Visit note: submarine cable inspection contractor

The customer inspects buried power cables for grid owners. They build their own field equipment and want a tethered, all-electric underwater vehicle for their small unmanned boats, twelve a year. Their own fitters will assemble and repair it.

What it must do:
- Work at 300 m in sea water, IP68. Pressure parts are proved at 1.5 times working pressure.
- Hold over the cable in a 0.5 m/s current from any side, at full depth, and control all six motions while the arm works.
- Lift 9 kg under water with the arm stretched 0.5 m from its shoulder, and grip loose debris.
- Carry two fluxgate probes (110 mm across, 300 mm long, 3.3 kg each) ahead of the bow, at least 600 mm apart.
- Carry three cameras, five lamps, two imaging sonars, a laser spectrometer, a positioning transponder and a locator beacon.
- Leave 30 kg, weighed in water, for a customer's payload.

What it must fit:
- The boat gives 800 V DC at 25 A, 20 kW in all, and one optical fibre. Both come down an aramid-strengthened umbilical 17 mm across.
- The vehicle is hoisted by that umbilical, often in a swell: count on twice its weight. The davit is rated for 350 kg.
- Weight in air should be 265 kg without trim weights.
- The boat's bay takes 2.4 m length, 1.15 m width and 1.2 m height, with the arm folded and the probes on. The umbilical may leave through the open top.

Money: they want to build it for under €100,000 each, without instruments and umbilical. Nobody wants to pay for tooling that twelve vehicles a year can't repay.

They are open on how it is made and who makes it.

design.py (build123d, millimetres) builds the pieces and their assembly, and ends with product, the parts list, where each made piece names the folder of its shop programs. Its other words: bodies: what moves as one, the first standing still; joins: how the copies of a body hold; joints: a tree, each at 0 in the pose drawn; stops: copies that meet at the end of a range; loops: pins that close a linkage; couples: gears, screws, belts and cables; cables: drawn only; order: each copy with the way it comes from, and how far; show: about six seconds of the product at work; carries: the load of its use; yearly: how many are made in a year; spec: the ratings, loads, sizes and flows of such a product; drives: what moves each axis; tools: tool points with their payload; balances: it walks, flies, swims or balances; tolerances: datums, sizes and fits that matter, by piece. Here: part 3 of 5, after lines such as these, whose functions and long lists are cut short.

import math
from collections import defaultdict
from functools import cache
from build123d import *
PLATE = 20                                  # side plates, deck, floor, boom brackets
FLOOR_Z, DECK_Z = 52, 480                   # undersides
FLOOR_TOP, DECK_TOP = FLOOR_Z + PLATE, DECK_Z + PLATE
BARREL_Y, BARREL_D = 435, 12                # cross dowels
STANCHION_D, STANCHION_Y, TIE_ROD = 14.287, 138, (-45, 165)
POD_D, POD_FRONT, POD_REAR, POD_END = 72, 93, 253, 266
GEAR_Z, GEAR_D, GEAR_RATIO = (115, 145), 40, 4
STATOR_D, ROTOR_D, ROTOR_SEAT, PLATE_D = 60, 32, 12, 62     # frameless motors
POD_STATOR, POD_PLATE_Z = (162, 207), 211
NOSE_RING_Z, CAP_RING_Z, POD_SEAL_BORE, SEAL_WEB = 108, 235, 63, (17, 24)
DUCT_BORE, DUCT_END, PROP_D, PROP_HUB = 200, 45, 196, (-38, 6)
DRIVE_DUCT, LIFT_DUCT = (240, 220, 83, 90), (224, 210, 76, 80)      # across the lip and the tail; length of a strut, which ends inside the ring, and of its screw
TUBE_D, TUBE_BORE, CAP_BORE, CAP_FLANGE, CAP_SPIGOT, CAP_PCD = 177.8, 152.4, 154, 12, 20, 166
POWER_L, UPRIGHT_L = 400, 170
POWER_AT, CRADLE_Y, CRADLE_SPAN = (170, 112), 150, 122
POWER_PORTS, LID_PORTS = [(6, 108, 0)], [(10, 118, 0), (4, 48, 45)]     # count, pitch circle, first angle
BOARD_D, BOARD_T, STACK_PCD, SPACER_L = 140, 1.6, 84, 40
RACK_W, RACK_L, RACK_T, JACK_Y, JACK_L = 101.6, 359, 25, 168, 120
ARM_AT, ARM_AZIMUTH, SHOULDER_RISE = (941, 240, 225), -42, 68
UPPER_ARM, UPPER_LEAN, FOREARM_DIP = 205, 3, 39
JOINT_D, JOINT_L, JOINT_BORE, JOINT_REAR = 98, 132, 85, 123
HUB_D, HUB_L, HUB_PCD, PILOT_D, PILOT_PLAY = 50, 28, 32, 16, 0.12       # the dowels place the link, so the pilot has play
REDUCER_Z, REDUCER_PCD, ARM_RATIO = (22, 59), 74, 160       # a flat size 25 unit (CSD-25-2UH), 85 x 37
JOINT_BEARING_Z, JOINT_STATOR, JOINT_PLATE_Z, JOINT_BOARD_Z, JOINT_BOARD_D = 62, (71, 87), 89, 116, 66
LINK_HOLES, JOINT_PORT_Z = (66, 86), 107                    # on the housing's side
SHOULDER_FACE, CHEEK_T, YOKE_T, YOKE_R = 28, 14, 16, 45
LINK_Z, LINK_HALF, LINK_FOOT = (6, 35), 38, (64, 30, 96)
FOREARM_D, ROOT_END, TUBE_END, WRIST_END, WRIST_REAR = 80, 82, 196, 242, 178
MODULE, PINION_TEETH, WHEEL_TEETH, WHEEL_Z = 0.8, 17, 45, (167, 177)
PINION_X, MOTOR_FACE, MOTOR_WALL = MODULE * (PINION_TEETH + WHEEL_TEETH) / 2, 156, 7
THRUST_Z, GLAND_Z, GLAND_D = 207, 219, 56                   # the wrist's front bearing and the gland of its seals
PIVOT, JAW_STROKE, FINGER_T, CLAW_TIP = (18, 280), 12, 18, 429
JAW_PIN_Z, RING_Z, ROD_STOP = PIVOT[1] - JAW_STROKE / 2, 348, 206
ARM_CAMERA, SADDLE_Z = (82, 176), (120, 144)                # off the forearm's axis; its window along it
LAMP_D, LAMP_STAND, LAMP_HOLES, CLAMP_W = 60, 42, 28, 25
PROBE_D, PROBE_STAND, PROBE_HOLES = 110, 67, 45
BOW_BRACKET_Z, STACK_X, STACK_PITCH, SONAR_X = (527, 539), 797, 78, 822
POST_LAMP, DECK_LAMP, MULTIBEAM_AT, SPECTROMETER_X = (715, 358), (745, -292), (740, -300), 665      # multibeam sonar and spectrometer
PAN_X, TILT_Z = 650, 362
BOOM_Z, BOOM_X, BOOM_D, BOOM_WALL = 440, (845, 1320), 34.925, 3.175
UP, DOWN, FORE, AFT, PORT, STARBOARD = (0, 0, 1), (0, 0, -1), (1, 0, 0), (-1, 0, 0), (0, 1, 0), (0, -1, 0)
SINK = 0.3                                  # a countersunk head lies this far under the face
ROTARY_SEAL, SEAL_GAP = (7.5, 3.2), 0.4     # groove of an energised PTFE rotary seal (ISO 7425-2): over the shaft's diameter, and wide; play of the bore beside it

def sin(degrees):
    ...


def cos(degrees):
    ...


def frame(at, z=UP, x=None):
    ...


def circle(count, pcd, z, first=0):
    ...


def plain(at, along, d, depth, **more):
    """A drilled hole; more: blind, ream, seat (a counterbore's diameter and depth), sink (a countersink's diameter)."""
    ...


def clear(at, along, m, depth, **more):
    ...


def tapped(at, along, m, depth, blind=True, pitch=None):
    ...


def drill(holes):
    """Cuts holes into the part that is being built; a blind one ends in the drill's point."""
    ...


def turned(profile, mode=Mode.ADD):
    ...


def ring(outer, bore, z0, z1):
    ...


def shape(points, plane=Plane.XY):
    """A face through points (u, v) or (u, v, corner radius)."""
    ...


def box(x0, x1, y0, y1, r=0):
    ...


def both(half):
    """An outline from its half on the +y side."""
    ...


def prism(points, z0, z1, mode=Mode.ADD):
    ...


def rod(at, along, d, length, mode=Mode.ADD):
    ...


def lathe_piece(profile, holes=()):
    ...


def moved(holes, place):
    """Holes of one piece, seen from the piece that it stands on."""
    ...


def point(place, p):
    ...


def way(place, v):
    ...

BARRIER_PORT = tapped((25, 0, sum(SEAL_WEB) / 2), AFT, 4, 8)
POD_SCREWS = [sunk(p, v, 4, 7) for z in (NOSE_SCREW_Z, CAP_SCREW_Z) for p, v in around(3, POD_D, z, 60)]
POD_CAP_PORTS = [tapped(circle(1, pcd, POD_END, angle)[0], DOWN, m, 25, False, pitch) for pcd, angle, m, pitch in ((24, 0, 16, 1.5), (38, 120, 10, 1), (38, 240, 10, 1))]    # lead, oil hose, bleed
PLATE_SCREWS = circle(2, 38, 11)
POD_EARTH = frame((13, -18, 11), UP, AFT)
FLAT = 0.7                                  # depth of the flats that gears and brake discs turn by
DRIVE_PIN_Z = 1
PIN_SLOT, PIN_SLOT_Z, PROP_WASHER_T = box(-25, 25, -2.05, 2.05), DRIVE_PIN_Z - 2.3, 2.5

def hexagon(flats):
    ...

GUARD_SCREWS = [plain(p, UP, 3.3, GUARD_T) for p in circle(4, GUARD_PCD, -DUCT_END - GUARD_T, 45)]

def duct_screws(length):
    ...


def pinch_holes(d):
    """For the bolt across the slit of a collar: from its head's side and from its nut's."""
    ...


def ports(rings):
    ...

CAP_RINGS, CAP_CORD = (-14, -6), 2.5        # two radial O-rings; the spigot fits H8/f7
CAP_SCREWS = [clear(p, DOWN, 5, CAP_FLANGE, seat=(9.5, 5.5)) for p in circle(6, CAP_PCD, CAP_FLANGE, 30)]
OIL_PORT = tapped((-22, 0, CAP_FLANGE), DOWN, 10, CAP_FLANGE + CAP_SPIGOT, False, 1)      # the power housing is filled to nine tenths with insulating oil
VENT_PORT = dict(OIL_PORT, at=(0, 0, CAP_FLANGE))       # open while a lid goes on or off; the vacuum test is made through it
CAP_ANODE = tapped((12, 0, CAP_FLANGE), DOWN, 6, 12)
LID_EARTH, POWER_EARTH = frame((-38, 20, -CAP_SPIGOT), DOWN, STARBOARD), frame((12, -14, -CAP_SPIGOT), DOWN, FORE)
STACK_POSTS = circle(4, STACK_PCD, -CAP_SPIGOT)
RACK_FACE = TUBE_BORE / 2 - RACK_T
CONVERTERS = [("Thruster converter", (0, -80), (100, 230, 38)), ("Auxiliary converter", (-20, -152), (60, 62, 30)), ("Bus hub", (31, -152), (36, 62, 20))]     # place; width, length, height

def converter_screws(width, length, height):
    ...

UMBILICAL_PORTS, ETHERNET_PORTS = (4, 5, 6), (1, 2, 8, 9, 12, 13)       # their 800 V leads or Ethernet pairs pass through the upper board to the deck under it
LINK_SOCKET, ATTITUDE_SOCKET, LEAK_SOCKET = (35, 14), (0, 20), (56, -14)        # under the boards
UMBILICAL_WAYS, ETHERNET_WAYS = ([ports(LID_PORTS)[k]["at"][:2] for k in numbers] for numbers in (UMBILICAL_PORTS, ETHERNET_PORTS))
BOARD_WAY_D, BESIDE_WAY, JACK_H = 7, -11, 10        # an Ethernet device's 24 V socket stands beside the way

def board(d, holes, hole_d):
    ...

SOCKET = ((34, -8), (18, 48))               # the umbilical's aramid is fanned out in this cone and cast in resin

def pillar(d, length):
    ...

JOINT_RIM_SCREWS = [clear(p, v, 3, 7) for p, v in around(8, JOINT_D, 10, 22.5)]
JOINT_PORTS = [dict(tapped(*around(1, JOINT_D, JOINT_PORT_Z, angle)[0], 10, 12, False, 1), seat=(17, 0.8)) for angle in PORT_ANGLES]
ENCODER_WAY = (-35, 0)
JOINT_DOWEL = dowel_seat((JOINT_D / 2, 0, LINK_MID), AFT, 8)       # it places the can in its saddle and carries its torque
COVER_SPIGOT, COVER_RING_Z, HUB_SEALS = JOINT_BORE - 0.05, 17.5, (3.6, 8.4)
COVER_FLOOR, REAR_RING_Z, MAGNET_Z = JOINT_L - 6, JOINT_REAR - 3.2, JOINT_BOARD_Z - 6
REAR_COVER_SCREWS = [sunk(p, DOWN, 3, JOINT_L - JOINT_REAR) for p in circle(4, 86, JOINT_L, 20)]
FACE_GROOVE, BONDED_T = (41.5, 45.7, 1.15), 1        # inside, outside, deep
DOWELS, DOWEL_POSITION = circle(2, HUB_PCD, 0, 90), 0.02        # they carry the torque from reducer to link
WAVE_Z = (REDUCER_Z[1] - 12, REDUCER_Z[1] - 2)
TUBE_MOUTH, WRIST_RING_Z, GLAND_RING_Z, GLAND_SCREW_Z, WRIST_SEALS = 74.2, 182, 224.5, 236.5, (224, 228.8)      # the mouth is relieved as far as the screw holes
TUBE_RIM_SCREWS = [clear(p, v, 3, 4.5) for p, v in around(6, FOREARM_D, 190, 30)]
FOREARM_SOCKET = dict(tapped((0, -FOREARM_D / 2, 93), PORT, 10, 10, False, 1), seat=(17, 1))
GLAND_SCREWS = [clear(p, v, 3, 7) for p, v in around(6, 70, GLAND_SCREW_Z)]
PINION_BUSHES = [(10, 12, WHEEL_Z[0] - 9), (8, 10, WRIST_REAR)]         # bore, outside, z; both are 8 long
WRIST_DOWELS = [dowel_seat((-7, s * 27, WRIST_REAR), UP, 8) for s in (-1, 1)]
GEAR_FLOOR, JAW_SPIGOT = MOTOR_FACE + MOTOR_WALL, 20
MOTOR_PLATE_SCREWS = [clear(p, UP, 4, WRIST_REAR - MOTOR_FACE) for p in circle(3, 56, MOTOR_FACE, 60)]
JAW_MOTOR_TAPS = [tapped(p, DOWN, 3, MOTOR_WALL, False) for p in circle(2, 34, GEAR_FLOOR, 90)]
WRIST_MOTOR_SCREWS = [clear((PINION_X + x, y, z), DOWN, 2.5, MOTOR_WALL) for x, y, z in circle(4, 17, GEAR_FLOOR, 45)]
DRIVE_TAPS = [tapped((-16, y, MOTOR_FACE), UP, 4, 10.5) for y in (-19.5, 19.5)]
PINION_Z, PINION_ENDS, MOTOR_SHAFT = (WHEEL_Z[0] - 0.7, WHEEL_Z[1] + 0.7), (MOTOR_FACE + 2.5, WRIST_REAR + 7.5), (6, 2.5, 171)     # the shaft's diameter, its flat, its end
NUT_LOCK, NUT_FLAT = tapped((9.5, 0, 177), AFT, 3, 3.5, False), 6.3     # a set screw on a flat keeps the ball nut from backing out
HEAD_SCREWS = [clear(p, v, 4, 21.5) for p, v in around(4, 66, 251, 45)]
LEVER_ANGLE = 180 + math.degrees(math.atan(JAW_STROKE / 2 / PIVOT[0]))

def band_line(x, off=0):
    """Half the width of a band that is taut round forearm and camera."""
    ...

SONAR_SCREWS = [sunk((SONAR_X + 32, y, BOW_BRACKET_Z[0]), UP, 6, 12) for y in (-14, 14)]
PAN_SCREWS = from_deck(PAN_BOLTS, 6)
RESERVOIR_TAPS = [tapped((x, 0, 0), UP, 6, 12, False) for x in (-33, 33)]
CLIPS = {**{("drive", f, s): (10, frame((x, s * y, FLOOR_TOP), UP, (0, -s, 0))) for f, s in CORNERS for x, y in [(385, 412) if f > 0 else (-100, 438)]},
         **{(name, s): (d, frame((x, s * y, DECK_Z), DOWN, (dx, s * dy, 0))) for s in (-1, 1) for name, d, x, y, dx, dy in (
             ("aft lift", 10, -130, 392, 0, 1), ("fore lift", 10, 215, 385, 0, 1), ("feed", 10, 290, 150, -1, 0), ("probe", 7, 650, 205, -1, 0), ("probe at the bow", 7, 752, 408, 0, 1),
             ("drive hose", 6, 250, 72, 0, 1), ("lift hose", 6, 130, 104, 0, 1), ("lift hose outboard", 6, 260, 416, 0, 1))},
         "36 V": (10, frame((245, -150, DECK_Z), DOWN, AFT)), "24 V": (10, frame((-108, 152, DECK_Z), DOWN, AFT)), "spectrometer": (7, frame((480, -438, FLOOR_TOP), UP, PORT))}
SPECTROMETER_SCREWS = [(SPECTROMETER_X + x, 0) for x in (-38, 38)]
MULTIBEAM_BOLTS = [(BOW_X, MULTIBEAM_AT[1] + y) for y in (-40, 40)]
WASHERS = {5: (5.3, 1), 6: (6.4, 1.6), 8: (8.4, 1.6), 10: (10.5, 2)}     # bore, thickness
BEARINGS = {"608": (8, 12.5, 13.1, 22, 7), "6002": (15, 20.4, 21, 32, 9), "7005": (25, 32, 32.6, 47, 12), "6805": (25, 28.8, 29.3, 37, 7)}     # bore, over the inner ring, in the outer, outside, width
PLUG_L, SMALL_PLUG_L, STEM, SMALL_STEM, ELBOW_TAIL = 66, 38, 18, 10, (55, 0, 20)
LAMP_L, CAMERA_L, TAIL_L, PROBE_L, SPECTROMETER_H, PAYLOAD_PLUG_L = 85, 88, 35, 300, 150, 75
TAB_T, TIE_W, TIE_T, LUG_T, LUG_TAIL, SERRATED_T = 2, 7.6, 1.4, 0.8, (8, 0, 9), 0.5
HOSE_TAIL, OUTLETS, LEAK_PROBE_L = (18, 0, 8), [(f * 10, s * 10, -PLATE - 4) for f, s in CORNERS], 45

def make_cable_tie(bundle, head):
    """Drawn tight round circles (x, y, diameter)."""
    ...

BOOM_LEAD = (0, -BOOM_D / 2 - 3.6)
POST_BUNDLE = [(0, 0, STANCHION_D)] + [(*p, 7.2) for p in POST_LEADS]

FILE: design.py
def make_lead_tie():
    return make_cable_tie([POST_BUNDLE[0], POST_BUNDLE[-1]], box(-3.5, 3.5, STANCHION_D / 2 + 0.4, STANCHION_D / 2 + 5.4, 1))


def make_boom_tie():
    return make_cable_tie([(0, 0, BOOM_D), (*BOOM_LEAD, 7.2)], box(-3.5, 3.5, BOOM_D / 2 + 0.4, BOOM_D / 2 + 5.4, 1))


def make_resin_cone():
    return lathe_piece([(17.1, SOCKET[0][1]), *[(d - 0.06, z) for d, z in SOCKET], (17.1, SOCKET[1][1])])


def make_barrel_nut():
    return lathe_piece(pillar(BARREL_D, PLATE - 1), [plain((0, BARREL_D / 2, PLATE / 2 - 0.5), STARBOARD, 6, BARREL_D)])


def make_spacer(m, length):
    return lathe_piece(ring(2 * m, m + 0.3, 0, length))


def make_bearing(name, outer):
    bore, over, inside, outside, width = BEARINGS[name]
    return lathe_piece(ring(outside, inside, 0, width) if outer else ring(over, bore, 0, width))


def make_o_ring(bore, cord):
    with BuildPart() as p:
        Torus((bore + cord) / 2, cord / 2)
    return p.part


def make_lip_seal(shaft, outer):
    return lathe_piece([(shaft + 2, 0), (outer + 0.1, 0, 0.4), (outer + 0.1, 7), (outer - 3, 7), (outer - 3, 2), (shaft + 4.5, 2), (shaft + 3, 6), (shaft - 0.4, 5)])


def make_rotary_seal(shaft):
    """A PTFE ring on its rubber energiser, drawn as one. It seals both ways."""
    over, width = shaft + ROTARY_SEAL[0] + 0.5, ROTARY_SEAL[1]
    return lathe_piece([(shaft - 0.3, 0.1, 0.3), (shaft + 3, 0.1), (over, 1.2), (over, width - 1.2), (shaft + 3, width - 0.1), (shaft - 0.3, width - 0.1, 0.3)])


def make_magnet():
    return lathe_piece(pillar(6, 3))


def make_stator(z0, z1):
    return lathe_piece([(ROTOR_D + 1, z0), (STATOR_D - 0.06, z0), (STATOR_D - 0.06, z1 - 5), (STATOR_D - 5, z1 - 5), (STATOR_D - 5, z1, 1.5), (ROTOR_D + 1, z1, 1.5)])


def make_rotor(z0, z1):
    return lathe_piece(ring(ROTOR_D, ROTOR_SEAT + 0.04, z0, z1 - 2))


def make_ring_gear():
    return lathe_piece([(30, GEAR_Z[0]), (GEAR_D - 0.04, GEAR_Z[0]), (GEAR_D - 0.04, GEAR_Z[1], 0.5), (18, GEAR_Z[1]), (18, 143), (30, 143)])


def d_bored(profile, d, z0, z1):
    """A gear or disc with a flat in its bore."""
    with BuildPart() as p:
        turned(profile)
        prism(box(-d / 3, d / 3, d / 2 - FLAT + 0.02, d / 2 + 0.1), z0, z1)
    return p.part


def make_planet_carrier():
    return d_bored([(12.01, 117), (29.6, 117), (29.6, 142.5), (13, 142.5), (13, 131), (0, 131), (0, 129), (12.01, 129)], 12, 117, 129)


def make_sun_gear():
    return d_bored(ring(12.6, 8.04, 133, 142), 8, 133, 142)


def make_thruster_drive():
    with BuildPart() as p:
        prism(box(-23, 23, -13, 13, 4), 11, 25)
        drill([clear((x, y, 25), DOWN, 3, 14) for x, y, _ in PLATE_SCREWS])
    return p.part


def plug_profile(tail):
    return [(0, -STEM), (16, -STEM, 1), (16, 0), (24, 0), (24, 8, 1), (19, 8), (19, 22), (24, 22, 1), (24, 46, 2), (tail + 6, 46), (tail, PLUG_L), (0, PLUG_L)]


def make_connector():
    return lathe_piece(plug_profile(12))


def make_penetrator():
    return lathe_piece(plug_profile(19))


def make_small_connector():
    return lathe_piece([(0, -SMALL_STEM), (10, -SMALL_STEM, 0.6), (10, 0), (15, 0), (15, 5, 0.5), (12, 5), (12, 10), (15, 10, 0.5), (15, 25, 1), (11, 25), (8, SMALL_PLUG_L), (0, SMALL_PLUG_L)])


def make_elbow_connector():
    with BuildPart() as p:
        turned([(0, -STEM), (16, -STEM, 1), (16, 0), (24, 0), (24, 31, 3), (0, 31)])
        rod((0, 0, ELBOW_TAIL[2]), FORE, 19, 38)
        rod((0, 0, ELBOW_TAIL[2]), FORE, 13, ELBOW_TAIL[0])
    return p.part


def make_sealing_plug():
    return lathe_piece([(0, -8), (10, -8, 0.6), (10, 0), (14, 0), (14, 3, 0.6), (5, 3), (5, -2), (0, -2)])


def make_anode_plug():
    with BuildPart() as p:
        turned([(0, -8), (10, -8, 0.6), (10, 0), (13, 0), (13, 8, 1), (0, 8)])
        prism(hexagon(14), 0, 5)
    return p.part


def make_hose_elbow():
    with BuildPart() as p:
        turned([(0, -8), (10, -8, 0.6), (10, 0), (14, 0), (14, 14, 2), (0, 14)])
        rod((0, 0, HOSE_TAIL[2]), FORE, 9, HOSE_TAIL[0])
        drill([plain((0, 0, -8), UP, 4.5, HOSE_TAIL[2] + 10.5), plain(HOSE_TAIL, AFT, 4, HOSE_TAIL[0])])
    return p.part


def make_compensator():
    """It stands in the float's flooded pocket and keeps the oil of four pods just above sea pressure."""
    with BuildPart() as p:
        turned([(0, 0), (80, 0, 1), (80, 120, 4), (8, 120), (8, 140), (0, 140)])
        for at in OUTLETS:
            rod(at, UP, 11, -at[2])
        drill(RESERVOIR_TAPS)
    return p.part


def make_leak_probe():
    return lathe_piece([(0, -LEAK_PROBE_L), (8, -LEAK_PROBE_L, 1), (8, 0), (4.9, 0), (4.9, 4), (0, 4)])


def make_depth_sensor():
    return lathe_piece([(0, -STEM), (16, -STEM, 1), (16, 0), (24, 0), (24, 24, 2), (4, 24), (4, 20), (0, 20)])


def make_anode():
    return lathe_piece([(6.6, 0), (46, 0), (42, 14, 2), (14, 14), (14, 6), (6.6, 6)])


CASE_SCREWS = [clear(p, UP, 5, REDUCER_Z[1] - REDUCER_Z[0], seat=(9, 5.5)) for p in circle(6, REDUCER_PCD, REDUCER_Z[0], 30)]
OUTPUT_TAPS = [tapped(p, UP, 6, 10.5, False) for p in circle(6, HUB_PCD, HUB_L)]


def make_circular_spline():
    return lathe_piece(ring(JOINT_BORE - 0.04, 62, *REDUCER_Z), CASE_SCREWS + [plain((ENCODER_WAY[0] - 0.5, 0, REDUCER_Z[0]), UP, 7, REDUCER_Z[1] - REDUCER_Z[0])])


def make_flexspline():
    return lathe_piece([(0, HUB_L), (HUB_D + 0.05, HUB_L), (HUB_D + 0.05, REDUCER_Z[0], 0.5), (61.8, REDUCER_Z[0]), (61.8, REDUCER_Z[1] - 0.5), (57, REDUCER_Z[1] - 0.5), (57, 42), (0, 42)],
                       OUTPUT_TAPS + [plain((x, y, HUB_L), UP, 6.03, 7) for x, y, _ in DOWELS])


def make_wave_generator():
    return d_bored(ring(56.6, 8.04, *WAVE_Z), 8, *WAVE_Z)


def make_brake_body():
    with BuildPart() as p:
        turned(ring(46, 25, 11, 21))
        prism(box(-30, 30, -19.5, 19.5), 11, 21, Mode.INTERSECT)
        drill([clear((x, y, 21), DOWN, 3, 10) for x, y, _ in PLATE_SCREWS])
    return p.part


def make_brake_disc():
    return d_bored(ring(24.6, 8.04, 13, 19), 8, 13, 19)


def make_encoder_head():
    return lathe_piece(ring(70, 59, 13, 20))


def make_encoder_ring():
    return lathe_piece(ring(58, HUB_D + 0.04, 14, 20))


JAW_MOTOR_SCREWS = [clear((*h["at"][:2], MOTOR_FACE - 3), UP, 3, 3) for h in JAW_MOTOR_TAPS]
WRIST_TAPS = [tapped((*h["at"][:2], MOTOR_FACE), DOWN, 2.5, 6.5, False) for h in WRIST_MOTOR_SCREWS]
MOTOR_REAR = 103


def thrust_collar(shaft, play=0):
    return [(shaft, 144 - play), (shaft + 6, 144 - play), (shaft + 6, 148 + play), (shaft, 148 + play)]


def geared_motor(d, spigot, shaft):
    return [(0, MOTOR_REAR), (d, MOTOR_REAR, 1), (d, MOTOR_FACE), (spigot, MOTOR_FACE), (spigot, MOTOR_FACE + 1.5), (shaft + 0.1, MOTOR_FACE + 1.5),
            *reversed(thrust_collar(shaft + 0.1, 0.05)), (shaft + 0.1, 140), (0, 140)]


def make_jaw_motor():
    with BuildPart() as p:
        prism(box(-10, 10, -21, 21, 4), MOTOR_FACE - 3, MOTOR_FACE)
        rod((0, 0, 140), UP, 12, 20, Mode.SUBTRACT)
        turned(geared_motor(26, JAW_SPIGOT - 0.1, 8))
        drill(JAW_MOTOR_SCREWS)
    return p.part


def make_wrist_motor():
    return lathe_piece(geared_motor(22, PINION_BUSHES[0][1] - 0.04, MOTOR_SHAFT[0]), moved(WRIST_TAPS, Pos(-PINION_X, 0, 0)))


def make_jaw_screw():
    return lathe_piece([(0, 141), (8, 141), *thrust_collar(8), (8, 204, 0.5), (0, 204)])


def make_jaw_nut():
    with BuildPart() as p:
        turned([(8.1, 164), (16, 164, 0.5), (16, 170), (14, 170), (14, 184, 0.5), (8.1, 184)])
        for s in (-1, 1):
            prism(box(-9, 9, *sorted((s * 6.5, s * 9))), 164, 169, Mode.SUBTRACT)       # spanner flats
        prism(box(NUT_FLAT, 9, -9, 9), NUT_LOCK["at"][2] - 2.5, NUT_LOCK["at"][2] + 2.5, Mode.SUBTRACT)
    return p.part


def make_wrist_motor_shaft():
    d, flat, end = MOTOR_SHAFT
    with BuildPart() as p:
        turned([(0, 141), (d - 0.04, 141), *thrust_collar(d - 0.04), (d - 0.04, end, 0.3), (0, end)])
        prism(box(flat, d, -d, d), MOTOR_FACE + 2, end, Mode.SUBTRACT)
    return p.part


DRIVE_FACES = (85, MOTOR_FACE - 60)
DRIVE_SCREWS = [clear((*h["at"][:2], DRIVE_FACES[0]), UP, 4, 11, seat=(7.6, 4.5)) for h in DRIVE_TAPS]


def make_forearm_drive():
    with BuildPart() as p:
        prism(both([(-21.3, 24.8, 5.2), (-10.7, 24.8, 5), (-10.7, 13), (21, 13, 5)]), *DRIVE_FACES)
        prism(box(-6, 6, 13, 16), DRIVE_FACES[0] + 2, DRIVE_FACES[1] - 3)       # keyed plug
        drill(DRIVE_SCREWS)
    return p.part


def make_band_clamp():
    with BuildPart() as p:
        for grow, mode in ((0.8, Mode.ADD), (0, Mode.SUBTRACT)):
            r0, r1 = FOREARM_D / 2 + grow, LAMP_D / 2 + grow
            c = (r0 - r1) / ARM_CAMERA[0]
            s = math.sqrt(1 - c * c)
            with BuildSketch(Plane.XY.offset(126)):
                with BuildLine():
                    big = ThreePointArc((r0 * c, r0 * s), (-r0, 0), (r0 * c, -r0 * s))
                    small = ThreePointArc((ARM_CAMERA[0] + r1 * c, -r1 * s), (ARM_CAMERA[0] + r1, 0), (ARM_CAMERA[0] + r1 * c, r1 * s))
                    Line(big @ 1, small @ 0)
                    Line(small @ 1, big @ 0)
                make_face()
            extrude(amount=12, dir=UP, mode=mode)
        prism([(x, -band_line(x, off)) for x, off in ((34, 0.4), (34, 7), (54, 7), (54, 0.4))], 126, 138)
    return p.part


def instrument(length):
    """A lamp or a camera: its window on z = 0, its lead to -z."""
    return lathe_piece([(0, -length - TAIL_L), (9, -length - TAIL_L), (13, -length - 22), (19, -length - 22, 1), (19, -length), (LAMP_D, -length, 5), (LAMP_D, -16),
                        (66, -16, 1), (66, 0, 1.5), (52, 0, 1), (52, -6), (0, -6)])


def make_lamp():
    return instrument(LAMP_L)


def make_camera():
    return instrument(CAMERA_L)


def make_window():
    return lathe_piece([(0, -6), (51.8, -6), (51.8, -1), (0, -1)])


PAN_TAPS = [tapped((h["at"][0] - PAN_X, h["at"][1], DECK_Z), DOWN, 6, 12, False) for h in PAN_SCREWS]
TILT_SCREWS = [clear((52, -56, TILT_Z + z), STARBOARD, 6, 6) for z in (-LAMP_HOLES, LAMP_HOLES)]


def make_pan_base():
    with BuildPart() as p:
        turned([(30.1, 410), (76, 410, 2), (76, DECK_Z, 1), (0, DECK_Z), (0, 430), (30.1, 430)])
        rod((-30, 0, 450), AFT, 16, 35)
        drill(PAN_TAPS)
    return p.part


def make_pan_head():
    with BuildPart() as p:
        turned([(0, TILT_Z - 38), (76, TILT_Z - 38, 8), (76, 409, 2), (30, 409), (30, 429), (0, 429)])
        rod((0, -20, TILT_Z), STARBOARD, 56, 26)
        rod((0, -20, TILT_Z), STARBOARD, 24.1, 26, Mode.SUBTRACT)
    return p.part


def make_tilt_cradle():
    with BuildPart() as p:
        extrude(shape([(-22, TILT_Z - 22, 12), (66, TILT_Z - 42, 6), (66, TILT_Z + 42, 6), (-22, TILT_Z + 22, 12)], Plane.XZ.offset(56)), 6, dir=STARBOARD)
        rod((0, -21, TILT_Z), STARBOARD, 24, 36)
        drill(TILT_SCREWS)
    return p.part


SONAR_TAPS = [tapped((h["at"][0] - SONAR_X, h["at"][1], 0), UP, 6, 10, False) for h in SONAR_SCREWS]


def make_scanning_sonar():
    with BuildPart() as p:
        with BuildSketch(Plane.XY.offset(60)):
            with Locations((-12, 0)):
                SlotOverall(126, 90)
        extrude(amount=23)
        fillet(p.edges().filter_by(Axis.Z, reverse=True), 7)
        turned([(0, 0), (86, 0, 2), (86, 50, 2), (74, 50), (74, 60), (0, 60)])
        rod((-30, 0, 26), AFT, 18, 50)
        drill(SONAR_TAPS)
    return p.part


MULTIBEAM_TAPS, MULTIBEAM_TAIL = [tapped((x - MULTIBEAM_AT[0], y - MULTIBEAM_AT[1], 0), UP, 6, 12, False) for x, y in MULTIBEAM_BOLTS], (0, 95, 31)


def make_multibeam_sonar():
    """It stands on the bow's starboard corner, where the arm is out of its fan."""
    with BuildPart() as p:
        prism(both([(-55, 62, 10), (62, 62, 45)]), 0, 62)
        rod(MULTIBEAM_TAIL, STARBOARD, 18, 40)
        drill(MULTIBEAM_TAPS)
    return p.part


FOOT_TAPS = [tapped((x, 0, 0), UP, 6, 12, False) for x in (-24, 24)]
SPECTROMETER_TAPS = [tapped((x - SPECTROMETER_X, y, 0), UP, 6, 12, False) for x, y in SPECTROMETER_SCREWS]
BEACON_TAIL = [(0, -55), (10, -55), (14, -42), (20, -42, 1), (20, 0)]


def make_transponder():
    return lathe_piece([*BEACON_TAIL, (86, 0, 1), (86, 218), (80, 232), (62, 248), (46, 255), (24, 259), (0, 260)], FOOT_TAPS)


def make_beacon():
    return lathe_piece([*BEACON_TAIL, (68, 0, 1), (68, 338), (73, 338, 1), (73, 360, 1), (64, 360), (64, 422, 3), (0, 422)], FOOT_TAPS)


def make_spectrometer():
    return lathe_piece([(0, -36), (36, -36), (44, -22), (44, 0), (110, 0, 1), (110, SPECTROMETER_H, 4), (19, SPECTROMETER_H), (19, SPECTROMETER_H + 20, 1), (9, SPECTROMETER_H + 30),
                        (0, SPECTROMETER_H + 30)], SPECTROMETER_TAPS)


def make_probe():
    return lathe_piece([(0, -85), (10, -85), (16, -66), (16, -20), (30, -20), (30, 0), (PROBE_D, 0, 4), (PROBE_D, PROBE_L, 10), (0, PROBE_L)])


def make_locking_sleeve():
    return lathe_piece([(16, -64), (26, -64, 2), (26, -20, 1), (16, -20)])


def make_payload_plug():
    return lathe_piece([(7, 0), (20, 0), (20, 30), (24, 30, 1), (24, 55, 2), (16, 55), (10, PAYLOAD_PLUG_L), (7, PAYLOAD_PLUG_L)])


def make_payload_socket():
    return lathe_piece([(7, -75), (10, -75), (16, -55), (29, -55, 3), (29, 0, 2), (7, 0)])


def make_converter(width, length, height):
    with BuildPart() as p:
        prism(box(-width / 2, width / 2, 0, length, 3), 0, height)
        drill(converter_screws(width, length, height))
    return p.part


def loaded_disc(blocks):
    with BuildPart() as p:
        add(board(BOARD_D, STACK_POSTS, 4.3))
        for outline, height in blocks:
            prism(outline, BOARD_T, height)
        drill([plain((*LEAK_SOCKET, BOARD_T), DOWN, 5, BOARD_T)])
    return p.part

def make_carrier_modem():
    """Switch, fibre transceiver, supply, and an Ethernet jack under each way through the control board."""
    return loaded_disc([(box(-10, 10, -34, -4), 16), (box(50, 67, -6, 8), JACK_H), (box(-50, -28, -42, -22), 12), *[(box(x - 5, x + 5, y - 4, y + 4), JACK_H) for x, y in ETHERNET_WAYS]])


def make_contactor_deck():
    return loaded_disc([(box(-30, 30, -30, 4, 6), 30), (box(-28, 28, 12, 32), 22), (box(28, 52, -42, -18), 18)])


def make_attitude_sensor():
    with BuildPart() as p:
        prism(box(-22, 22, 2, 32, 3), BOARD_T, 24)
    return p.part


# ================================================================ assembly: each copy's place, body, joins and step
PLACES, BODIES, JOINS, ORDER, CABLES = defaultdict(list), defaultdict(list, frame=[]), [], [], []
JOINTS, COUPLES, DRIVES, STOPS = [], [], [], []
HOME = Location()


def put(piece, at=HOME, body="frame"):
    PLACES[piece].append(at)
    BODIES[body].append(f"{piece}-{len(PLACES[piece])}")
    return BODIES[body][-1]


def step(copies, at=HOME, side=UP, travel=None):
    """Copies that come from one side, given in the frame at."""
    copies = [copies] if isinstance(copies, str) else list(copies)
    return [{"put": copies, "from": list(way(at, side)), "travel": travel} if travel else {"put": copies}]


def stretched(copy):
    return [{"put": [copy], "in_place": "opened"}]


def group(name, steps):
    ORDER.append({"group": name, "steps": steps})
    return "@" + name


def screws(kind, m, length, holes, at=HOME, body="frame"):
    """A screw in each hole; those that point one way go in together."""
    rows = defaultdict(list)
    for h in holes:
        along = Vector(h["along"])
        head = Vector(h["at"]) + along * (h["seat"][1] if "seat" in h else SINK * ("sink" in h))
        rows[tuple(round(-v, 6) for v in along)].append(put(f"{kind} screw M{m}x{length}", at * frame(head, -along), body))
    return [s for side, copies in rows.items() for s in step(copies, at, side, length + 5)]


def washers(m, holes, at=HOME, body="frame"):
    """A washer on each hole; gives their step and their outer faces."""
    out = -Vector(holes[0]["along"])
    laid = step([put(f"Washer M{m}", at * frame(h["at"], out), body) for h in holes], at, out, 15)
    return laid, [dict(h, at=Vector(h["at"]) + out * WASHERS[m][1]) for h in holes]


def in_seats(washer, thick, m, length, holes, at, body="frame"):
    """Cap screws in counterbores, each on a washer that seals or makes contact."""
    out = -Vector(holes[0]["along"])
    laid = step([put(washer, at * frame(Vector(h["at"]) - out * h["seat"][1], out), body) for h in holes], at, out, 30)
    return laid + screws("Cap", m, length, [dict(h, seat=(h["seat"][0], h["seat"][1] - thick)) for h in holes], at, body)


def cap_screws(at):
    """Their washers bite through the anodising, and so earth the tube to its caps."""
    return in_seats("Contact washer", SERRATED_T, 5, 16, CAP_SCREWS, at)


def hub_screws(holes, at, body):
    return in_seats("Bonded seal", BONDED_T, 6, 45, holes, at, body)


def pressed(piece, place, into, body="frame", travel=20):
    """A pin or bush that goes in along its own Z."""
    copy = put(piece, place, body)
    JOINS.append([copy, into, "press"])
    return step(copy, place, DOWN, travel)


def dowelled(into, seats, at, body="frame"):
    return [s for h in seats for s in pressed("Pin 6x16", at * frame(h["at"], h["along"]) * Pos(0, 0, h["depth"] - 16), into, body)]


def anode(hole, at, length):
    return step(put("Anode", at * Pos(*hole["at"])), at, UP, 15) + screws("Cap", 6, length, spots([hole["at"]], hole["at"][2] + 6, DOWN), at)


def on_washers(kind, m, length, holes):
    """Screws whose heads bear on plastic."""
    laid, faces = washers(m, holes)
    return laid + screws(kind, m, length, faces)


def lock_nuts(m, holes, at=HOME, body="frame"):
    laid, faces = washers(m, holes, at, body)
    out = -Vector(holes[0]["along"])
    return laid + step([put(f"Lock nut M{m}", at * frame(h["at"], out), body) for h in faces], at, out, 20)


def pinched(d, at, body="frame"):
    """Bolt, washers and lock nut across a collar's slit."""
    head, nut = pinch_holes(d)
    laid, faces = washers(5, [head], at, body)
    return laid + screws("Cap", 5, 35, faces, at, body) + lock_nuts(5, [nut], at, body)


def clipped(z):
    """The P-clips on the floor or under the deck."""
    steps = []
    for d, at in CLIPS.values():
        if at.position.Z == z:
            steps += step(put(f"P-clip {d}", at), at, UP, 20) + step(put("Tapping screw 4.2", at * Pos(0, 0, TAB_T)), at, UP, 25)
    return steps


def spots(places, z, along):
    return [dict(at=(p[0], p[1], z), along=along) for p in places]


def bearing(name, at, z, fixed, turning):
    return [put(f"Bearing {name} outer", at * Pos(0, 0, z), fixed), put(f"Bearing {name} inner", at * Pos(0, 0, z), turning)]


def seated(rings, seat, shaft):
    JOINS.extend([[rings[0], seat, "press"], [rings[1], shaft, "press"]])


def o_ring(bore, cord, at, z, body):
    """The stock size that sits snugly on the floor of its groove."""
    return stretched(put(f"O-ring {math.floor(2 * (bore - 1.6 * cord)) / 2:g}x{cord:g}", at * Pos(0, 0, z), body))


def rotary_seals(shaft, grooves, at, body):
    return [s for z in grooves for s in stretched(put(f"Rotary seal {shaft}", at * Pos(0, 0, z), body))]


def plugged(piece, port, at, body="frame"):
    """A connector or plug in its port; gives its step and its place."""
    place = at * frame(port["at"], -Vector(port["along"])) * Pos(0, 0, -port.get("seat", (0, 0))[1])
    return step(put(piece, place, body), place, UP, 30), place


def hinge(name, on, moves, at, origin=(0, 0, 0), axis=UP, **more):
    JOINTS.append(dict(name=name, type="hinge", on=on, moves=moves, at=list(point(at, origin)), axis=list(way(at, axis)), **more))


def wire(d, body, at, *points, colour="grey"):
    """A short lead inside a housing, a grey one of several cores; each point is a place and a direction in the frame at."""
    CABLES.append({"d": d, "finish": f"{colour} plastic", "through": [[body, list(point(at, p)), list(way(at, v))] for p, v in points]})


def rounded(d, finish, path):
    """A cable along a path of (body, point). Its bends are as wide as there is room for, and 3.5 diameters at least."""
    legs = [b - a for (_, a), (_, b) in zip(path, path[1:])]
    through = [(*path[0], legs[0])]
    for (body, p), before, after in zip(path[1:], legs, legs[1:]):
        half = math.tan(math.radians(before.get_angle(after)) / 2)
        cut = max(3.5 * d * half, min(0.47 * before.length, 0.47 * after.length, 250 * half))
        through += [(body, p - before.normalized() * cut, before), (body, p + after.normalized() * cut, after)][:1 + (cut > 0.1)]
    CABLES.append({"d": d, "finish": finish, "through": [[body, list(p), list(v.normalized())] for body, p, v in through + [(*path[-1], legs[-1])]]})


def laid(d, body, at, *corners, colour="grey"):
    """A lead inside a housing, round corners in the frame at."""
    rounded(d, f"{colour} plastic", [(body, point(at, p)) for p in dict.fromkeys(corners)])


PAIR, PHASES = ((-1, "red"), (1, "black")), ((1, "red"), (0, "white"), (-1, "black"))


def earth_stud(at):
    return step(put("Toothed washer", at), at, UP, 35) + step(put("Earth lug", at), at, UP, 35) + [dict(s, travel=45) for s in screws("Cap", 4, 8, spots([(0, 0)], 2 * LUG_T, DOWN), at)]


def thruster(number, at, horizontal, left, lead_side):
    """Oil-filled pod, motor, 4:1 planetary stage, shaft, duct and propeller. Gives its group, its plug and the tail for its oil hose."""
    screw, rotor, name = f"propeller {number}", f"rotor {number}", f"thruster {number}"
    pod, ring_gear, carrier, sun = put("Pod housing", at), put("Ring gear", at), put("Planet carrier", at, screw), put("Sun gear", at, rotor)
    stator, magnets, spindle = put("Pod stator", at), put("Pod rotor", at, rotor), put("Pod rotor shaft", at, rotor)
    plate_at = at * Pos(0, 0, POD_PLATE_Z)
    plate, nose_piece, shaft = put("Bearing plate", plate_at), put("Pod nose", at), put("Propeller shaft", at, screw)
    front, rear = bearing("608", at, GEAR_Z[1], "frame", rotor), bearing("608", at, POD_PLATE_Z + 1, "frame", rotor)
    outboard, inboard = bearing("6002", at, 34, "frame", screw), bearing("6002", at, 106, "frame", screw)
    seals = [put("Lip seal 15x28", at * Pos(0, 0, SEAL_WEB[1])), put("Lip seal 15x28", at * frame((0, 0, SEAL_WEB[0]), DOWN))]
    blades, hub = put("Propeller left" if left else "Propeller", at, screw), put("Propeller hub", at, screw)
    pin = put("Pin 4x24", at * frame((-12, 0, DRIVE_PIN_Z), FORE), screw)
    for rings, seat, on in ((front, pod, spindle), (outboard, nose_piece, shaft), (inboard, nose_piece, shaft)):
        seated(rings, seat, on)
    JOINS.extend([[stator, pod, "glue"], [magnets, spindle, "glue"], [ring_gear, pod, "glue"], [plate, pod, "press"], [sun, spindle, "glue"], [carrier, shaft, "glue"],
                  [rear[1], spindle, "press"], [pin, shaft, "press"], [hub, blades, "glue"], *[[s, nose_piece, "press"] for s in seals]])
    armature = group(f"armature {number}", step(spindle) + step(magnets, at, UP, 70) + step(rear, at, UP, 15))
    runner = group(f"propeller shaft {number} in its bearings", step(shaft) + step(outboard, at, DOWN, 100) + step(inboard, at, UP, 30))
    output = group(f"nose {number}", step(nose_piece) + step(seals[0], at, UP, 100) + step(runner, at, UP, 175) + step(seals[1], at, DOWN, 80)
                   + screws("Set", 4, 6, [dict(BARRIER_PORT, seat=(4, 1.5))], at) + step(pin, at, FORE, 30) + o_ring(60, 2, at, NOSE_RING_Z, "frame"))
    socket = POD_CAP_PORTS[0]["at"]
    plug_at, hose_at = (at * frame(port["at"], UP, lead_side) for port in POD_CAP_PORTS[:2])
    cap = group(f"pod cap {number}", step(put("Pod cap", at)) + o_ring(POD_SEAL_BORE, 2, at, CAP_RING_Z, "frame") + step(put("Hose elbow", hose_at), at, UP, 15)
                + step(put("Elbow connector", plug_at), at, UP, 25) + plugged("Anode plug", POD_CAP_PORTS[2], at)[0])
    strut_screw = (DRIVE_DUCT if horizontal else LIFT_DUCT)[3]
    steps = (step(pod) + step(front, at, DOWN, 65) + step(stator, at, UP, 100) + step(armature, at, UP, 130) + step(plate, at, UP, 50)
             + step([ring_gear, carrier, sun], at, DOWN, 60) + step(output, at, DOWN, 45) + step(put("Thruster drive", plate_at), at, UP, 40)
             + screws("Cap", 3, 20, spots(PLATE_SCREWS, 25, DOWN), plate_at) + earth_stud(plate_at * POD_EARTH) + step(cap, at, UP, 40) + screws("Countersunk", 4, 12, POD_SCREWS, at)
             + step(put("Drive duct" if horizontal else "Lift duct", at), at, DOWN, 130) + screws("Cap", 5, strut_screw, duct_screws(strut_screw), at)
             + step(group(f"propeller {number} on its hub", step(blades) + step(hub, at, UP, 50)), at, DOWN, 65)
             + step(put("Propeller washer", at * frame((0, 0, PROP_HUB[0]), DOWN), screw), at, DOWN, 20)
             + step(put("Lock nut M10", at * frame((0, 0, PROP_HUB[0] - PROP_WASHER_T), DOWN), screw), at, DOWN, 20))
    if horizontal:
        steps += step(put("Guard", at), at, DOWN, 20) + step([put("Tapping screw 2.9", at * frame(h["at"], DOWN)) for h in GUARD_SCREWS], at, DOWN, 20)
    hinge(screw, "frame", screw, at)
    hinge(rotor, "frame", rotor, at, (0, 0, 180))
    COUPLES.append({"follows": rotor, "drive": screw, "ratio": GEAR_RATIO, "between": [sun, carrier], "unit": True})
    DRIVES.append({"joint": screw, "by": [stator, magnets], "rated": 8, "peak": 11, "speed": 11400})       # 1900 rpm, 1.6 kW, about 450 N
    wire(6, "frame", at, ((socket[0], 0, POD_END - STEM), DOWN), ((socket[0], 0, POD_PLATE_Z + 25), DOWN))
    for k, colour in PHASES:
        wire(1.7, "frame", plate_at, ((1.8 * k, 13, 21.5), PORT), ((1.8 * k, 23.5, 11), DOWN), ((1.8 * k, 23.5, -4), DOWN), colour=colour)
    wire(3, "frame", plate_at, ((0, -13, 21.5), STARBOARD), ((0, -23.5, 11), DOWN), ((0, -23.5, -4), DOWN))      # Hall sensors
    lug = point(POD_EARTH, LUG_TAIL)
    laid(1.5, "frame", plate_at, (socket[0], -5, POD_END - STEM - POD_PLATE_Z), (socket[0], -5, 27.5), (lug.X, lug.Y, 27.5), tuple(lug), colour="green and yellow")
    return group(name, steps), plug_at * frame(ELBOW_TAIL, FORE), hose_at * frame(HOSE_TAIL, FORE)


def housing_end(piece, at, rings=(), usual=None, special=None):
    """A cap with its O-rings and connectors. Gives its steps and the tails of its plugs."""
    steps, tails = step(put(piece, at)) + [s for z in CAP_RINGS for s in o_ring(CAP_BORE, CAP_CORD, at, z, "frame")], []
    for k, h in enumerate(ports(rings)):
        fitted, place = plugged(special.get(k, usual), h, at)
        steps += fitted
        tails.append(place * Pos(0, 0, PLUG_L))
    return steps, tails


def earthed(cap, stud, core):
    """The earth stud on a cap, and the wire that comes to it from a connector's stem."""
    lug = point(stud, LUG_TAIL)
    laid(2.5, "frame", cap, (*core, CAP_FLANGE - STEM), (*core, lug.Z - 13), (lug.X, lug.Y, lug.Z - 13), tuple(lug), colour="green and yellow")
    return earth_stud(cap * stud)


def upright_housing(name, x, upper, lower, usual, special):
    base = frame((x, 0, FLOOR_TOP + CAP_FLANGE), DOWN, FORE)
    lid = Pos(x, 0, FLOOR_TOP + CAP_FLANGE + UPRIGHT_L)
    steps, tails = housing_end("Connector lid", lid, LID_PORTS, usual, special)
    steps += earthed(lid, LID_EARTH, (-LID_PORTS[0][1] / 2, 4.5))
    z, board_top = -CAP_SPIGOT, -CAP_SPIGOT - SPACER_L
    for piece in (upper, lower):
        z -= SPACER_L + BOARD_T
        steps += step([put("Spacer M4x40", lid * Pos(p[0], p[1], z + BOARD_T)) for p in STACK_POSTS], lid, DOWN, 20)
        card = put(piece, lid * Pos(0, 0, z))
        if piece == lower:
            sensors = [(put("Leak probe", lid * Pos(*LEAK_SOCKET, z)), DOWN, LEAK_SOCKET, 4)]
            if piece == "Carrier modem":
                sensors.append((put("Attitude sensor", lid * Pos(0, 0, z)), UP, ATTITUDE_SOCKET, 24))
            for sensor, _, socket, height in sensors:
                JOINS.append([sensor, card, "glue"])
                for k, colour in PAIR:
                    wire(1.5, "frame", lid, *[((socket[0] + 1.25 * k, socket[1], z + up), UP) for up in (height, SPACER_L + BOARD_T)], colour=colour)
            card = group(f"{name} lower deck", step(card) + [s for sensor, side, *_ in sensors for s in step(sensor, lid, side, 20)])
        steps += step(card, lid, DOWN, 40)
    stack = group(f"{name} stack", steps + screws("Cap", 4, 90, spots(STACK_POSTS, z, UP), lid))
    stems = [Vector(*h["at"][:2], CAP_FLANGE - STEM) for h in ports(LID_PORTS)]
    for k, p in enumerate(stems):
        down_to = z + BOARD_T if lower == "Contactor deck" and k in UMBILICAL_PORTS else board_top
        if lower == "Carrier modem" and k in ETHERNET_PORTS:        # the pairs go on to the switch; 24 V comes from the control board
            down_to = z + JACK_H
            wire(2.5, "frame", lid, *[((p.X + off, p.Y, up), DOWN) for off, up in ((-4.5, p.Z), (-4.5, -CAP_SPIGOT), (BESIDE_WAY, board_top))])
        wire(4, "frame", lid, (p, DOWN), ((p.X, p.Y, down_to), DOWN))
    wire(4, "frame", lid, *[((*LINK_SOCKET, z + up), DOWN) for up in (SPACER_L + BOARD_T, BOARD_T)])
    if lower == "Contactor deck":       # the fibre, from the umbilical to the lead for the modem
        a, b = stems[5] + (4, 0, 0), stems[12] - (4, 0, 0)
        wire(2, "frame", lid, (a, DOWN), (a - (0, 0, 16), DOWN), ((a + b) / 2 - (0, 0, 33), b - a), (b - (0, 0, 16), UP), (b, UP), colour="orange")
    else:                               # and round the rim of the control board to the modem
        rim = (BOARD_D + TUBE_BORE) / 4
        wire(2, "frame", lid, *[((r, 0, up), DOWN) for r, up in ((63, CAP_FLANGE - STEM), (63, -CAP_SPIGOT), (rim, -52), (rim, -64), (63, z + JACK_H))], colour="orange")
    foot = group(f"{name} base", housing_end("Housing base", base)[0] + anode(CAP_ANODE, base, 16))
    tube = put("Upright tube", Pos(x, 0, FLOOR_TOP + CAP_FLANGE))
    return group(name, step(tube) + step(foot, HOME, DOWN, 30) + cap_screws(base) + step(stack, HOME, UP, 160) + cap_screws(lid)
                 + [dict(s, travel=80) for s in plugged("Sealing plug", VENT_PORT, lid)[0]]), tails


FEED_PORT = {-1: 5, 1: 1}                   # of the power caps; port 0 gives 36 V to starboard and 24 V to port, and the rest feed thrusters


def power_leads(s, end):
    """From one cap to the converters and the bus hub. They plug in there, and have slack for the cap to come off."""
    (_, (_, big_at), (_, big_l, _)), (_, _, (*_, small_h)), (_, _, (*_, hub_h)) = CONVERTERS
    start, big_end = CAP_FLANGE - STEM, big_at + big_l - POWER_L / 2
    for k, (x, y) in enumerate((round(h["at"][0], 1), round(h["at"][1], 1)) for h in ports(POWER_PORTS)):
        if k == 0:
            laid(4, "frame", end, (x, y, start), (x, y, -70), (0, y, -70), (0, small_h - RACK_FACE, -70))
        elif y > 0:
            laid(4, "frame", end, (x, y, start), (x, y, big_end))
        else:
            laid(4, "frame", end, (x, y, start), (x, y, -32), (max(x, -42), 28, -32), (max(x, -42), 28, big_end))
        if k != FEED_PORT[s] and (k, s) != (0, -1):
            pair = (x + math.copysign(4.5, x), y) if y else (x, -4.5)
            lane, depth, jack = max(-10, min(6, pair[1])), (-56, -80, -88, -62, -80, -62)[k], max(20, min(38, pair[0]))
            laid(2, "frame", end, (*pair, start), (*pair, -40), (pair[0], lane, -40), (pair[0], lane, depth), (jack, lane, depth), (jack, hub_h - RACK_FACE, depth), colour="blue")


def power_housing():
    ends = {s: frame((POWER_AT[0], s * POWER_L / 2, POWER_AT[1]), (0, s, 0), UP) for s in (-1, 1)}
    racks = {s: end * frame((0, -RACK_FACE, -POWER_L / 2), PORT, FORE) for s, end in ends.items()}
    (_, (_, big_at), (*_, big_h)), (_, (small_x, small_at), (small_w, small_l, small_h)), (_, (hub_x, _), (hub_w, _, hub_h)) = CONVERTERS
    tube, halves, closing, tails = put("Power tube", ends[-1] * Rot(180, 0, 0)), {}, [], {}
    for s, rack in racks.items():
        side, nut_face = "port" if s > 0 else "starboard", 2 * RACK_FACE - WASHERS[8][1]
        bed = put("Converter rack", rack)
        JOINS.append([bed, tube, "clamp"])
        steps = step(bed)
        for piece, place, size in CONVERTERS:
            face = rack * Pos(*place, 0)
            steps += step(put(piece, face), face, UP, 45) + [dict(x, travel=50) for x in screws("Cap", 4, 12, converter_screws(*size), face)]
        for piece, place in (("Jack stud", Pos(0, JACK_Y, JACK_L - 12)), ("Lock nut M8", frame((0, JACK_Y, nut_face), DOWN)), ("Washer M8", Pos(0, JACK_Y, nut_face))):
            steps += step(put(piece, rack * place), rack, UP, 25)
        halves[s] = group(f"{side} rack", steps)
        steps, tails[s] = housing_end("Power cap", ends[s], POWER_PORTS, "Thruster connector", {0: f"Supply connector {24 if s > 0 else 36} V", FEED_PORT[s]: "Feed connector"})
        steps += plugged("Sealing plug", OIL_PORT, ends[s])[0] + [dict(x, travel=85) for x in anode(CAP_ANODE, ends[s], 16)] + earthed(ends[s], POWER_EARTH, (23, s * 44.5))
        closing += step(group(f"{side} power cap", steps), ends[s], UP, 35) + cap_screws(ends[s])
        power_leads(s, ends[s])
        for k, colour in PAIR:
            laid(2.5, "frame", rack, *[(small_x + 3 * k, y, 15) for y in (big_at, small_at + small_l)], colour=colour)
            laid(1.5, "frame", rack, *[(x, small_at + 30 + 2 * k, 12) for x in (small_x + small_w / 2, hub_x - hub_w / 2)], colour=colour)
    laid(4, "frame", racks[-1], (0, 0, big_h), (0, 0, 2 * RACK_FACE - big_h))        # each pair of converters works in parallel, and the bus goes on from hub to hub
    for d, x, height, colour in ((4, -40, small_h, "grey"), (2, 44, hub_h, "blue")):
        laid(d, "frame", racks[-1], (x, -108, height), (x, -108, RACK_FACE), (x, 108, RACK_FACE), (x, 108, 2 * RACK_FACE - height), colour=colour)
    chassis = group("converter chassis", step(halves[-1]) + step(halves[1], racks[-1], UP, 130))
    return group("power housing", step(tube) + step(chassis, HOME, STARBOARD, POWER_L) + closing), tails


def arm_joint(name, at, flange_at, case, output, lead_port, limits, **more):
    """Frameless motor, brake, two encoders, driver and a 160:1 strain wave gear in a sealed can. Gives its group and its plug."""
    rotor, plate_at = f"{name} rotor", at * Pos(0, 0, JOINT_PLATE_Z)
    housing, stator, magnets, spindle = put("Joint housing", at, case), put("Joint stator", at, case), put("Joint rotor", at, rotor), put("Joint rotor shaft", at, rotor)
    gear = [put("Circular spline", at, case), put("Flexspline", flange_at, output), put("Wave generator", at, rotor)]
    plate, brake = put("Bearing plate", plate_at, case), [put("Brake body", plate_at, case), put("Brake disc", plate_at, rotor)]
    front, rear = bearing("608", at, JOINT_BEARING_Z, case, rotor), bearing("608", at, JOINT_PLATE_Z + 1, case, rotor)
    hub, scale, cover, head = put("Output hub", flange_at, output), put("Encoder ring", at, output), put("Seal cover", at, case), put("Encoder head", at, case)
    dowels = [put("Pin 6x40", flange_at * Pos(x, y, -6), output) for x, y, _ in DOWELS]
    magnet = put("Encoder magnet", at * Pos(0, 0, MAGNET_Z), rotor)
    seated(front, housing, spindle)
    JOINS.extend([[stator, housing, "glue"], [magnets, spindle, "glue"], [magnet, spindle, "glue"], [scale, hub, "glue"], [head, cover, "glue"],
                  [rear[1], spindle, "press"], [plate, housing, "press"], [gear[2], spindle, "glue"], [brake[1], spindle, "glue"], *[[pin, hub, "press"] for pin in dowels]])
    armature = group(f"{name} armature", step(spindle) + step(magnets, at, UP, 50) + step(rear, at, UP, 30) + step(magnet, at, UP, 10))
    flange_side = group(f"{name} hub", step(hub) + step(dowels, at, DOWN, 45) + step(scale, at, DOWN, 35) + o_ring(HUB_D, 1.5, at, 25, output)
                        + stretched(put(f"O-ring {FACE_GROOVE[0]}x1.5", at * Pos(0, 0, FACE_GROOVE[2] / 2), output)))
    front_cover = group(f"{name} seal cover", step(cover) + step(head, at, UP, 15) + rotary_seals(HUB_D, HUB_SEALS, at, case) + o_ring(JOINT_BORE, 2, at, COVER_RING_Z, case))
    rear_cover = group(f"{name} rear cover", step(put("Rear cover", at, case)) + o_ring(76, 1.5, at, REAR_RING_Z, case))
    socket, plug_at = plugged("Small connector", JOINT_PORTS[lead_port], at, case)
    steps = (step(housing) + dowelled(housing, [JOINT_DOWEL], at, case) + step(front, at, UP, 70) + step(stator, at, UP, 60) + step(armature, at, UP, 80) + step(plate, at, UP, 45)
             + step(gear, at, DOWN, 60) + screws("Cap", 5, 40, CASE_SCREWS, at, case) + step(flange_side, at, DOWN, 35) + step(front_cover, at, DOWN, 30)
             + screws("Button", 3, 12, JOINT_RIM_SCREWS, at, case) + step(brake, at, UP, 30)
             + step([put("Spacer M3x6", at * Pos(x, y, JOINT_BOARD_Z - 6), case) for x, y, _ in PLATE_SCREWS], at, UP, 20)
             + step(put("Joint board", at * Pos(0, 0, JOINT_BOARD_Z), case), at, UP, 15) + screws("Cap", 3, 25, spots(PLATE_SCREWS, JOINT_BOARD_Z + BOARD_T, DOWN), at, case)
             + socket + plugged("Anode plug", JOINT_PORTS[1 - lead_port], at, case)[0] + step(rear_cover, at, UP, 15) + screws("Countersunk", 3, 16, REAR_COVER_SCREWS, at, case))
    on, moves = (case, output) if name == "slew" else (output, case)
    hinge(name, on, moves, at, axis=DOWN if name == "slew" else UP, range=limits, **more)
    hinge(rotor, case, rotor, at, (0, 0, sum(JOINT_STATOR) / 2))
    COUPLES.append({"follows": rotor, "drive": name, "ratio": ARM_RATIO, "between": [gear[2], gear[1]], "unit": True})
    DRIVES.append({"joint": name, "by": [stator, magnets], "rated": 75, "peak": 123, "speed": 16, "brake": True})       # the reducer's limits for average and repeated peak torque
    inward = Vector(JOINT_PORTS[lead_port]["along"])
    stem = Vector(JOINT_PORTS[lead_port]["at"]) + inward * (SMALL_STEM + JOINT_PORTS[lead_port]["seat"][1])
    round_the_brake = [((-27, 0, JOINT_PORT_Z), STARBOARD), ((-14, -25, JOINT_PORT_Z), (1, -0.3, 0))] * lead_port
    wire(2.5, case, at, (stem, inward), *round_the_brake, ((-4.5, -27.5, JOINT_BOARD_Z), UP))
    for k, colour in PHASES:
        wire(1.5, case, at, ((2.5 * k, 27, JOINT_BOARD_Z), DOWN), ((1.7 * k, 23.5, JOINT_PLATE_Z + 11), DOWN), ((1.7 * k, 23.5, JOINT_STATOR[1]), DOWN), colour=colour)
    for k, colour in PAIR:
        wire(1, case, at, ((18 + k, 21.5, JOINT_BOARD_Z), DOWN), ((18 + k, 21.5, JOINT_BOARD_Z - 3), DOWN), ((15.5 + k, 15 - 1.2 * k, JOINT_PLATE_Z + 16), (-0.5, -1, -0.3)), colour=colour)
    wire(2.8, case, at, ((-27.5, -3, JOINT_BOARD_Z), DOWN), *[((*ENCODER_WAY, z), DOWN) for z in (JOINT_PLATE_Z + 11, REDUCER_Z[1])], ((-33.6, 0, 20), DOWN))     # five cores to the ring encoder
    return group(f"{name} joint", steps), plug_at * Pos(0, 0, SMALL_PLUG_L)


def glazed(piece, at, body="frame"):
    """A lamp or camera with its window; gives the two copies and its lead's tail."""
    copies = [put(piece, at, body), put(f"{piece} window", at, body)]
    return copies, at * frame((0, 0, -TAIL_L - (LAMP_L if piece == "Lamp" else CAMERA_L)), DOWN)


def clamped(piece, middle, foot, body="frame", ahead=48):
    """A lamp or camera that looks ahead, in its clamp. Gives their group and the lead's tail."""
    at = frame(Vector(middle) - (CLAMP_W / 2, 0, 0), FORE, -Vector(foot))
    holder = put("Lamp clamp", at, body)
    copies, tail = glazed(piece, at * Pos(0, 0, CLAMP_W / 2 + ahead), body)
    JOINS.append([holder, copies[0], "clamp"])
    unit = group(f"{copies[0]} in its clamp", step(holder) + step(copies, HOME, FORE, 120) + pinched(LAMP_D, at, body))
    return unit, tail


def forearm(at):
    """Wrist and jaw: both motors lie in the tube. The jaw's screw works through the hollow wrist shaft, so the wrist turns without end."""
    housing, shaft, head, pusher = put("Wrist housing", at, "forearm"), put("Wrist shaft", at, "hand"), put("Claw head", at, "hand"), put("Push rod", at, "push rod")
    rear, front = bearing("6805", at, WRIST_REAR, "forearm", "hand"), bearing("7005", at, THRUST_Z, "forearm", "hand")      # the angular contact bearing takes the sea's 2.1 kN on the shaft
    plate, pinion_at = put("Motor plate", at, "forearm"), at * Pos(PINION_X, 0, 0)
    jaw = [put("Jaw motor", at, "forearm"), put("Jaw screw", at, "jaw screw"), put("Jaw nut", at, "push rod")]
    wrist, pinion = [put("Wrist motor", pinion_at, "forearm"), put("Wrist motor shaft", pinion_at, "wrist pinion")], put("Wrist pinion", pinion_at, "wrist pinion")
    cross_pin = put("Pin 6x18", at * frame((0, -9, JAW_PIN_Z), PORT), "push rod")
    tube, drive = put("Forearm tube", at, "forearm"), put("Forearm drive", at, "forearm")
    seated(rear, housing, shaft)
    seated(front, housing, shaft)
    JOINS.append([cross_pin, pusher, "press"])
    plunger = group("plunger", step(pusher) + o_ring(12, 1.5, at, 222, "push rod"))
    jaw_drive = group("jaw drive", step(jaw) + step(plunger, at, UP, 40) + screws("Set", 3, 3, spots([(NUT_FLAT + 3, 0)], NUT_LOCK["at"][2], AFT), at, "push rod"))
    motors = group("forearm motors", step(plate) + pressed("Pinion bush 10", pinion_at * frame((0, 0, PINION_BUSHES[0][2] + 8), DOWN), plate, "forearm", 25)
                   + step(jaw_drive, at, DOWN, 135) + screws("Cap", 3, 8, JAW_MOTOR_SCREWS, at, "forearm")
                   + step(wrist, at, DOWN, 30) + screws("Cap", 2.5, 12, WRIST_MOTOR_SCREWS, at, "forearm") + step(pinion, at, UP, 25))
    gland = group("wrist gland", step(put("Wrist gland", at, "forearm")) + rotary_seals(30, WRIST_SEALS, at, "forearm") + o_ring(GLAND_D, 2, at, GLAND_RING_Z, "forearm"))
    steps = (step(housing) + dowelled(housing, WRIST_DOWELS, at, "forearm") + pressed("Pinion bush 8", pinion_at * Pos(0, 0, PINION_BUSHES[1][2]), housing, "forearm")
             + step(rear, at, DOWN, 15) + step(shaft, at, DOWN, 90) + step(front, at, UP, 55) + o_ring(25, 1.5, at, 237, "hand") + step(gland, at, UP, 45) + screws("Button", 3, 12, GLAND_SCREWS, at, "forearm")
             + step(head, at, UP, 45) + screws("Cap", 4, 25, HEAD_SCREWS, at, "hand") + step(motors, at, DOWN, 120) + screws("Cap", 4, 30, MOTOR_PLATE_SCREWS, at, "forearm") + step(cross_pin, at, PORT, 40))
    for k, s in ((1, 1), (2, -1)):
        finger, slot = at * Rot(0, 0, 90 - 90 * s) * Rot(90, 0, 0), (-s * cos(LEVER_ANGLE), 0, -sin(LEVER_ANGLE))
        pivot = put("Pin 6x36", at * frame((s * PIVOT[0], -18, PIVOT[1]), PORT), "hand")
        claw, bush = put("Finger", finger, f"finger {k}"), put("Finger bush", finger * Pos(*PIVOT, 0), f"finger {k}")
        steps += step(group(f"bushed finger {k}", step(claw) + step(bush, at, PORT, 25)), at, slot, 50) + step(pivot, at, PORT, 45)
        JOINS.extend([[pivot, head, "press"], [bush, claw, "press"]])
        hinge(f"finger {k}", "hand", f"finger {k}", at, (s * PIVOT[0], 0, PIVOT[1]), (0, s, 0))
        LOOPS.append({"between": [f"finger {k}", "push rod"], "type": "slot", "at": list(point(at, (0, 0, JAW_PIN_Z))), "axis": list(way(at, PORT)), "along": list(way(at, slot))})
    hand = group("wrist", steps + step([put("Spacer M4x60", at * Pos(*h["at"][:2], DRIVE_FACES[1]), "forearm") for h in DRIVE_TAPS], at, DOWN, 65) + step(drive, at, DOWN, 20)
                 + screws("Cap", 4, 75, DRIVE_SCREWS, at, "forearm") + o_ring(73, 2, at, WRIST_RING_Z, "forearm"))
    socket, plug_at = plugged("Small connector", FOREARM_SOCKET, at, "forearm")
    hinge("wrist", "forearm", "hand", at, (0, 0, WRIST_END))
    hinge("wrist pinion", "forearm", "wrist pinion", pinion_at, (0, 0, WHEEL_Z[0]))
    hinge("jaw screw", "hand", "jaw screw", at, (0, 0, WHEEL_Z[0]))
    JOINTS.append(dict(name="jaw", type="slide", on="hand", moves="push rod", at=list(point(at, (0, 0, 230))), axis=list(way(at, UP)), range=[0, JAW_STROKE]))
    COUPLES.append({"follows": "wrist pinion", "drive": "wrist", "ratio": -WHEEL_TEETH / PINION_TEETH, "between": [pinion, shaft]})
    COUPLES.append({"follows": "jaw screw", "drive": "jaw", "ratio": -180, "between": jaw[1:], "unit": True})
    DRIVES.append({"joint": "wrist", "by": wrist, "rated": 10, "peak": 13, "speed": 45})
    DRIVES.append({"joint": "jaw", "by": jaw[:2], "rated": 1500, "peak": 2000, "speed": 3, "with": "wrist"})
    # This lead loops round the jaw motor, so that the drive's plug is outside the tube when it is mated
    laid(3, "forearm", at, (0, SMALL_STEM + FOREARM_SOCKET["seat"][1] - FOREARM_D / 2, 93), (0, -18, 93), (0, -18, 145), (-19, -11, 145), (-18, 8, 145), (3, 27, 145), (3, 27, 90), (3, 16, 90))
    for x in (0, 18):
        for k, colour in PHASES:
            wire(1.5, "forearm", at, ((x, 2 * k, DRIVE_FACES[1]), UP), ((x, 2 * k, MOTOR_REAR), UP), colour=colour)
    return group("forearm", step(tube) + socket + step(hand, at, UP, 125) + screws("Button", 3, 12, TUBE_RIM_SCREWS, at, "forearm")), plug_at * Pos(0, 0, SMALL_PLUG_L)


LOOPS, TAILS = [], {}
SLEW = frame(ARM_AT, DOWN, AFT)
YOKE = Pos(*ARM_AT) * Rot(0, 0, ARM_AZIMUTH)
SHOULDER = YOKE * frame((0, -SHOULDER_FACE, SHOULDER_RISE), PORT, UP)
LINK = SHOULDER * Rot(0, 0, UPPER_LEAN)
LINK_HEAD = LINK * Pos(UPPER_ARM, 0, LINK_Z[1])
ELBOW = LINK_HEAD * Rot(0, 0, 90 + FOREARM_DIP - UPPER_LEAN)
